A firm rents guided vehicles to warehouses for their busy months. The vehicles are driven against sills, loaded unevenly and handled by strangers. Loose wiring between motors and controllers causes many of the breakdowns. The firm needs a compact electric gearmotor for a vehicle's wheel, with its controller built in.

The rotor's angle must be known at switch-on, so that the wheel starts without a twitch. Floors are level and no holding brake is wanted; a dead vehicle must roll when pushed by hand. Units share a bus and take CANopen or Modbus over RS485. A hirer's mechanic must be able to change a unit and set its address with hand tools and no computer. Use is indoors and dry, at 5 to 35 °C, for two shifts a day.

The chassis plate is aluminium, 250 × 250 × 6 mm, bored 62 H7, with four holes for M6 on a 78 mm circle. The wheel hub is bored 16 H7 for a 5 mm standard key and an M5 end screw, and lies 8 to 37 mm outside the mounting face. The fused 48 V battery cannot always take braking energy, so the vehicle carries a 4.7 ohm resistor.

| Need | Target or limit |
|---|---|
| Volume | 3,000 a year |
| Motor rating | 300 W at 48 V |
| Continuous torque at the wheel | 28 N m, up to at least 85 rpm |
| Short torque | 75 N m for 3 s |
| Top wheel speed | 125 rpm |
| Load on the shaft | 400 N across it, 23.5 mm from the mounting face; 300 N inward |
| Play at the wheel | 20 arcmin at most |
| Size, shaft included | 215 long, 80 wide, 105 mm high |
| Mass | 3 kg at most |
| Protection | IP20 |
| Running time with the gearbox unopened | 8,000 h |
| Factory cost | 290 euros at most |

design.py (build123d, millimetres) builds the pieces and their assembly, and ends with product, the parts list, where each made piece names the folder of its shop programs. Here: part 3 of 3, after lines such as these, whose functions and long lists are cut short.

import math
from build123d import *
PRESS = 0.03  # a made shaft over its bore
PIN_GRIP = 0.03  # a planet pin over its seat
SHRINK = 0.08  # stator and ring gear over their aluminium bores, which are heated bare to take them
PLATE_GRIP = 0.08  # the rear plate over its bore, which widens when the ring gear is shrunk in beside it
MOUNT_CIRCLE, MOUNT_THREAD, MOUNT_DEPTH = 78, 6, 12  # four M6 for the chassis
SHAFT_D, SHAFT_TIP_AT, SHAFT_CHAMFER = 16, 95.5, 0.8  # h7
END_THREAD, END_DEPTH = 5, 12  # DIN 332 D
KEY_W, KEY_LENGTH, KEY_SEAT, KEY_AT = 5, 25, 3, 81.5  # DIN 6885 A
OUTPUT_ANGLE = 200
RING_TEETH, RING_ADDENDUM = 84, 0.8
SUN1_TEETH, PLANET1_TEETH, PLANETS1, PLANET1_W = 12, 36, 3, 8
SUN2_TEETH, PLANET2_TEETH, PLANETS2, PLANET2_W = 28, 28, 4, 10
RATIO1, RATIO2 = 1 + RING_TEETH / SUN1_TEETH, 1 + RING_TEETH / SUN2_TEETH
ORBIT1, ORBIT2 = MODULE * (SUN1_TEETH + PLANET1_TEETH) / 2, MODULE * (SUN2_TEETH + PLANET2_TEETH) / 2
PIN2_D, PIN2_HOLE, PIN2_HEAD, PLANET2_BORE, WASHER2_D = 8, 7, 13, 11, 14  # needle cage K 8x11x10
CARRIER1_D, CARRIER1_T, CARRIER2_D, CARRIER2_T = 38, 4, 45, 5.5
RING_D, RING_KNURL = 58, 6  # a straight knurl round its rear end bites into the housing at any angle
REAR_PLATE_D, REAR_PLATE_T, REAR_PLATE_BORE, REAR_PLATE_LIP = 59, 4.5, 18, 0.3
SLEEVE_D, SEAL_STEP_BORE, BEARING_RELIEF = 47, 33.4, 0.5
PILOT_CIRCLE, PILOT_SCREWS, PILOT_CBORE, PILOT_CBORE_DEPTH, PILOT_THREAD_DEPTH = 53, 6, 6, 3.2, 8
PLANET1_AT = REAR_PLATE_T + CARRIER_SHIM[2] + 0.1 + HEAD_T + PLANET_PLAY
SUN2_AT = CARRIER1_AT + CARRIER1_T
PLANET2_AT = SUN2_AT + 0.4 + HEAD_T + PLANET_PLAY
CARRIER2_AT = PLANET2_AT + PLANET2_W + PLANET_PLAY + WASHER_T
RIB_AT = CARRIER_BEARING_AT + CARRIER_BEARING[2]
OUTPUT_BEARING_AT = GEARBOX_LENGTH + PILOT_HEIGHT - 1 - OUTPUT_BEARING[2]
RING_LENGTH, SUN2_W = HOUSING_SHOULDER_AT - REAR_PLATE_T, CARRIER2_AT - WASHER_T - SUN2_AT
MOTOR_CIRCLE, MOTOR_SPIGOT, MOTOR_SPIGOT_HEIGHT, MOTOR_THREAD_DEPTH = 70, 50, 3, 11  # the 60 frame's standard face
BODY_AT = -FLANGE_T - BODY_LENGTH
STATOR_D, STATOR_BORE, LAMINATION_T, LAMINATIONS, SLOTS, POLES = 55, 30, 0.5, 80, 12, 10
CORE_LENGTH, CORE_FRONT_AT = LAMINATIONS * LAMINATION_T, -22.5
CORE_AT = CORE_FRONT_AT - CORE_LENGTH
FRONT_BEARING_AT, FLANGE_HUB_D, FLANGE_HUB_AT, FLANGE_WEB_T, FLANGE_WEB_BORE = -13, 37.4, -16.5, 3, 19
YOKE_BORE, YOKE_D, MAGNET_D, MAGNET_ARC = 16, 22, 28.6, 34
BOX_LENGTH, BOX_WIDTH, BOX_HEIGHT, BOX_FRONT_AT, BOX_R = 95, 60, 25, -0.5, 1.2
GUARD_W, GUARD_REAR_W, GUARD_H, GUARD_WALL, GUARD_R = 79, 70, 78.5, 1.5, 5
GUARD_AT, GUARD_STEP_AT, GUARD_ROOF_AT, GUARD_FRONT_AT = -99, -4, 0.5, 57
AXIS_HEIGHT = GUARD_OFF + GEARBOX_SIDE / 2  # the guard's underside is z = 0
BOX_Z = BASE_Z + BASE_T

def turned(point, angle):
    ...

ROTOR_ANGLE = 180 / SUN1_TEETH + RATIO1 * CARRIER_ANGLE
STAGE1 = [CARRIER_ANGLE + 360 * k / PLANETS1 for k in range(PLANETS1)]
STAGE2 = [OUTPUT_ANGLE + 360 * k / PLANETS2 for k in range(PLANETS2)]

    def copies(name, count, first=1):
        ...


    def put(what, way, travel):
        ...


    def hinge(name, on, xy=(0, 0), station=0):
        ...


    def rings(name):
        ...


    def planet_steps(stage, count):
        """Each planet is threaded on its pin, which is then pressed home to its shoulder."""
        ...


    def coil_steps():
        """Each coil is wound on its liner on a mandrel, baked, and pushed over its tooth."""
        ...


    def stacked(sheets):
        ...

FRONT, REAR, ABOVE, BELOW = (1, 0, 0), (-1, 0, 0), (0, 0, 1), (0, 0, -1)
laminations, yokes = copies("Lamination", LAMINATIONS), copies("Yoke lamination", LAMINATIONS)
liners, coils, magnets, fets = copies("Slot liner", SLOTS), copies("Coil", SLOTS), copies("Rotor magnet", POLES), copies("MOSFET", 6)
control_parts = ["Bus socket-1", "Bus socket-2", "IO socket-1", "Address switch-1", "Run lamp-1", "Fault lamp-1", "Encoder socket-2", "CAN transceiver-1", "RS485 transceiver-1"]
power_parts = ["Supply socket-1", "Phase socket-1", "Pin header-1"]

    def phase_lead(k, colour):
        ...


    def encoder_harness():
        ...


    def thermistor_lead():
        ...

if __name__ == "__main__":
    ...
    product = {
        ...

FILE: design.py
        "tolerances": {  # the fits that carry torque or centre the gears
            "Gearbox housing": {"features": [{"at": [bore / 2, 0, z], "size": "H7"} for bore, z in ((REAR_PLATE_D, REAR_PLATE_T / 2), (RING_D, SUN2_AT), (SLEEVE_D, RIB_AT))]},
            "Ring gear": {"features": [{"at": [(RING_D + SHRINK) / 2, 0, RING_LENGTH / 2], "size": "js5"}]},
            "Rear plate": {"features": [{"at": [(REAR_PLATE_D + PLATE_GRIP) / 2, 0, REAR_PLATE_T / 2], "size": "h7"}]},
            "Output planet pin": {"features": [{"at": [(PIN2_HOLE + PIN_GRIP) / 2, 0, CARRIER2_T / 2], "size": "h5"}]},
            "Rotor shaft": {"features": [{"at": [(YOKE_BORE + PRESS) / 2, 0, CORE_AT + CORE_LENGTH / 2], "size": "js5"}]},
            "Motor body": {"features": [{"at": [STATOR_D / 2, 0, CORE_AT + CORE_LENGTH / 2 - BODY_AT], "size": "H7"}]},
            "Yoke lamination": {"features": [{"at": [(STATOR_D + SHRINK) / 2, 0, LAMINATION_T / 2], "size": [-0.04, 0.04]}]},
        },
        "joints": [
            hinge("output", "frame", station=OUTPUT_BEARING_AT),
            hinge("carrier", "frame", station=CARRIER2_AT),
            hinge("rotor", "frame", station=FRONT_BEARING_AT),
            *[hinge(f"output planet {k}", "output", turned((ORBIT2, 0), a), PLANET2_AT + PLANET2_W / 2) for k, a in enumerate(STAGE2, 1)],
            *[hinge(f"input planet {k}", "carrier", turned((ORBIT1, 0), a), PLANET1_AT + PLANET1_W / 2) for k, a in enumerate(STAGE1, 1)],
        ],
        "couples": [
            *[{"follows": f"output planet {k}", "drive": "output", "ratio": -RING_TEETH / PLANET2_TEETH, "between": [f"Output planet-{k}", "Ring gear-1"]} for k in range(1, PLANETS2 + 1)],
            {"follows": "carrier", "drive": "output planet 1", "ratio": -RATIO2 * PLANET2_TEETH / RING_TEETH, "between": ["Output sun-1", "Output planet-1"]},
            *[{"follows": f"input planet {k}", "drive": "carrier", "ratio": -RING_TEETH / PLANET1_TEETH, "between": [f"Input planet-{k}", "Ring gear-1"]} for k in range(1, PLANETS1 + 1)],
            {"follows": "rotor", "drive": "input planet 1", "ratio": -RATIO1 * PLANET1_TEETH / RING_TEETH, "between": ["Input sun-1", "Input planet-1"]},
        ],
        # 0.96 N m at 8 A rms up to 3000 rpm, 2.8 N m (3 cold) at 24 A rms for 3 s, and 4000 rpm at most (38 to 42 V of back voltage at the crest), through 32:1 at 91%.
        "drives": [{"joint": "output", "by": ["Coil-1", "Rotor magnet-1"], "rated": 28, "peak": 83, "speed": 750, "brake": False}],
        "tools": [{"on": "Output shaft-1", "at": [KEY_AT, 0, AXIS_HEIGHT], "payload_kg": 40}],  # the vehicle's weight on one wheel, 400 N across the shaft
        # Rails: 48 V, 8 A (24 A peak) from the vehicle's battery, through its fuse and stop contactor, to poles 1 and 2 of the supply socket;
        #   12 V, 0.5 A from the power board's step-down, for the gate drivers and the control board; 3.3 V, 0.3 A from the control board's, for logic, buses and encoder;
        #   3.3 V, 20 mA from a linear regulator on the power board, for the shunt amplifiers.
        # Motor: three half bridges on the power board (100 V, 24 A rms for 3 s, 34 A at the crest), by the phase plug (30 A rms for short times) and three 1 mm2 leads to the coil board.
        # Braking: above 60 V a chopper on the power board switches the vehicle's resistor (4.7 ohm, 770 W while on) across poles 3 and 4 of the supply socket.
        # Encoder: the control board's SPI and 3.3 V, by five cores of the harness. The two boards meet at the pin header.
        # Thermistor: by its twin lead to the encoder board, and on by the harness's sixth core. The drive cuts its current back from 130 C in the winding.
        # IO socket: four inputs for 24 V, and two Darlington outputs for 24 V, 15 mA.
        # Stop: input 1 of the IO socket asks for a quick stop, and the vehicle's contactor opens the 48 V line; the braking wheel then feeds the logic and the chopper until it stands.
        #   There is no holding brake and no fan.
        # The phase and thermistor plugs go on once the leads are through the end shield. Leads and harness have 20 mm of slack under the cover, which is not drawn
        "cables": [phase_lead(-1, "red"), phase_lead(0, "yellow"), phase_lead(1, "blue"), encoder_harness(), thermistor_lead()],
        "order": [
            put("Gearbox housing-1", ABOVE, 80),
            put("Ring gear-1", REAR, 40),  # into the bare, hot housing, at any angle; all else goes in cold
            {"group": "pilot", "steps": [{"put": ["Pilot-1"]}, put(rings("Carrier"), REAR, 15), put("Pilot O-ring-1", REAR, 25)]},
            put("@pilot", FRONT, 30),
            put(copies("Pilot screw", PILOT_SCREWS), FRONT, 15),
            {"group": "output stage", "steps": [{"put": ["Output shaft-1"]}, put("Carrier bush-1", REAR, 10), *planet_steps("Output", PLANETS2)]},
            put("@output stage", REAR, 100),  # the planets find the ring's teeth 19 before the shaft meets its bearing, whose inner ring a sleeve backs from the front
            put("Output seal-1", FRONT, 55), put(rings("Output"), FRONT, 50), put("Output shim-1", FRONT, 45), put("Shaft circlip-1", FRONT, 45),
            put("Sun washer-1", REAR, 40),
            {"group": "input stage", "steps": [{"put": ["Input carrier-1"]}, put("Output sun-1", FRONT, 10), *planet_steps("Input", PLANETS1)]},
            put("@input stage", REAR, 45),  # turned into mesh, as is the motor below; 15 g of grease follow
            {"group": "closure", "steps": [{"put": ["Rear plate-1"]}, put("Plate O-ring-1", FRONT, 5), put("Carrier shim-1", FRONT, 5)]},
            put("@closure", REAR, 10), put("Spigot O-ring-1", REAR, 5),
            {"group": "motor", "steps": [
                {"put": ["Motor body-1"]},
                {"group": "stator", "steps": [
                    *stacked(laminations), put("Coil insulator-1", FRONT, 10), put("Coil insulator-2", REAR, 10), *coil_steps(),
                    {"group": "yoke", "steps": stacked(yokes)}, put("@yoke", FRONT, 50),
                    put("Coil board-1", REAR, 10), put("Thermistor-1", REAR, 10)]},
                put("@stator", REAR, 60),
                {"group": "rotor and flange", "steps": [
                    {"put": ["Front flange-1"]}, put(rings("Front"), REAR, 20), put("Bore circlip-1", REAR, 10),
                    {"group": "rotor", "steps": [
                        {"put": ["Rotor shaft-1"]}, put("Balance ring-1", REAR, 60), put("Rotor yoke-1", REAR, 60), put(magnets, REAR, 60), put("Balance ring-2", REAR, 25),
                        put("Magnet sleeve-1", REAR, 60), put(rings("Rear"), REAR, 15), put("Input sun-1", FRONT, 20), put("Cross pin-1", (0, *turned((1, 0), ROTOR_ANGLE)), 20)]},
                    put("@rotor", REAR, 35), put("Motor seal-1", FRONT, 20)]},
                put("@rotor and flange", FRONT, 75),
                put("Wave washer-1", REAR, 10), put("End shield-1", REAR, 20), put(copies("Tie screw", 4), FRONT, 80), put(["Lead grommet-1", "Sensor grommet-1"], REAR, 10),
                put("Magnet holder-1", REAR, 15), put("Encoder magnet-1", REAR, 10),
                {"group": "encoder", "steps": [{"put": ["Encoder board-1"]}, put(["Encoder socket-1", "Thermistor socket-1"], REAR, 10), put("Angle sensor-1", FRONT, 5)]},
                put("@encoder", REAR, 10), put(copies("Encoder screw", 2), REAR, 10), put("Encoder plug-1", ABOVE, 10), put("Thermistor plug-1", BELOW, 8),
                put("Encoder cover-1", REAR, 25), put(copies("Cover screw", 4), REAR, 25)]},
            put("@motor", REAR, 20),
            put(copies("Flange screw", 4), REAR, 100),
            {"group": "base", "steps": [{"put": ["Drive base-1"]}, put("Grommet-1", ABOVE, 10), put("Thermal pad-1", ABOVE, 10)]},
            put("@base", ABOVE, 15), put(copies("Base screw", 4), ABOVE, 15),
            {"group": "power stage", "steps": [{"put": ["Power board-1"]}, put(fets, BELOW, 5), put(power_parts, ABOVE, 10)]},
            put("@power stage", ABOVE, 15), put(copies("Lower standoff", 4), ABOVE, 15), put("Phase plug-1", REAR, 10),
            {"group": "controller", "steps": [{"put": ["Control board-1"]}, put("Pin socket-1", BELOW, 5), put(control_parts, ABOVE, 10)]},
            put("@controller", ABOVE, 20), put(copies("Upper standoff", 4), ABOVE, 15), put("Encoder plug-2", REAR, 10),
            put("Drive cover-1", ABOVE, 30), put(copies("Lid screw", 4), ABOVE, 10),
            put("Key-1", (0, *turned((1, 0), OUTPUT_ANGLE)), 10),
            put("Guard roof-1", ABOVE, 10), put(copies("Guard screw", 4), ABOVE, 10), put("Label-1", ABOVE, 5),
            put("Guard tray-1", BELOW, 90), put(copies("Guard screw", 4, 5), BELOW, 10),
        ],
        "show": [{"move": {"output": 360}, "seconds": 2.5}, {"move": {"output": 360}, "seconds": 0.5}, {"move": {"output": -180}, "seconds": 2}, {"move": {"output": 0}, "seconds": 1}],
        "spec": {
            "size": [SHAFT_TIP_AT - GUARD_AT, GUARD_W, BOX_Z + BOX_HEIGHT], "grams": 2570, "volts": 48, "watts": 300, "ip": 20,
            "mates": [["Gearbox housing-1", f"PCD {MOUNT_CIRCLE}"], ["Front flange-1", f"PCD {MOTOR_CIRCLE}"], ["Output shaft-1", f"M{END_THREAD}"]],
            "loads": [{"on": "Output shaft-1", "newtons": 400, "way": [0, 0, 1], "at": [KEY_AT, 0, AXIS_HEIGHT]},
                      {"on": "Output shaft-1", "newtons": 300, "way": [-1, 0, 0], "at": [SHAFT_TIP_AT, 0, AXIS_HEIGHT]},
                      {"joint": "output", "newton_metres": 28}],
        },
    }
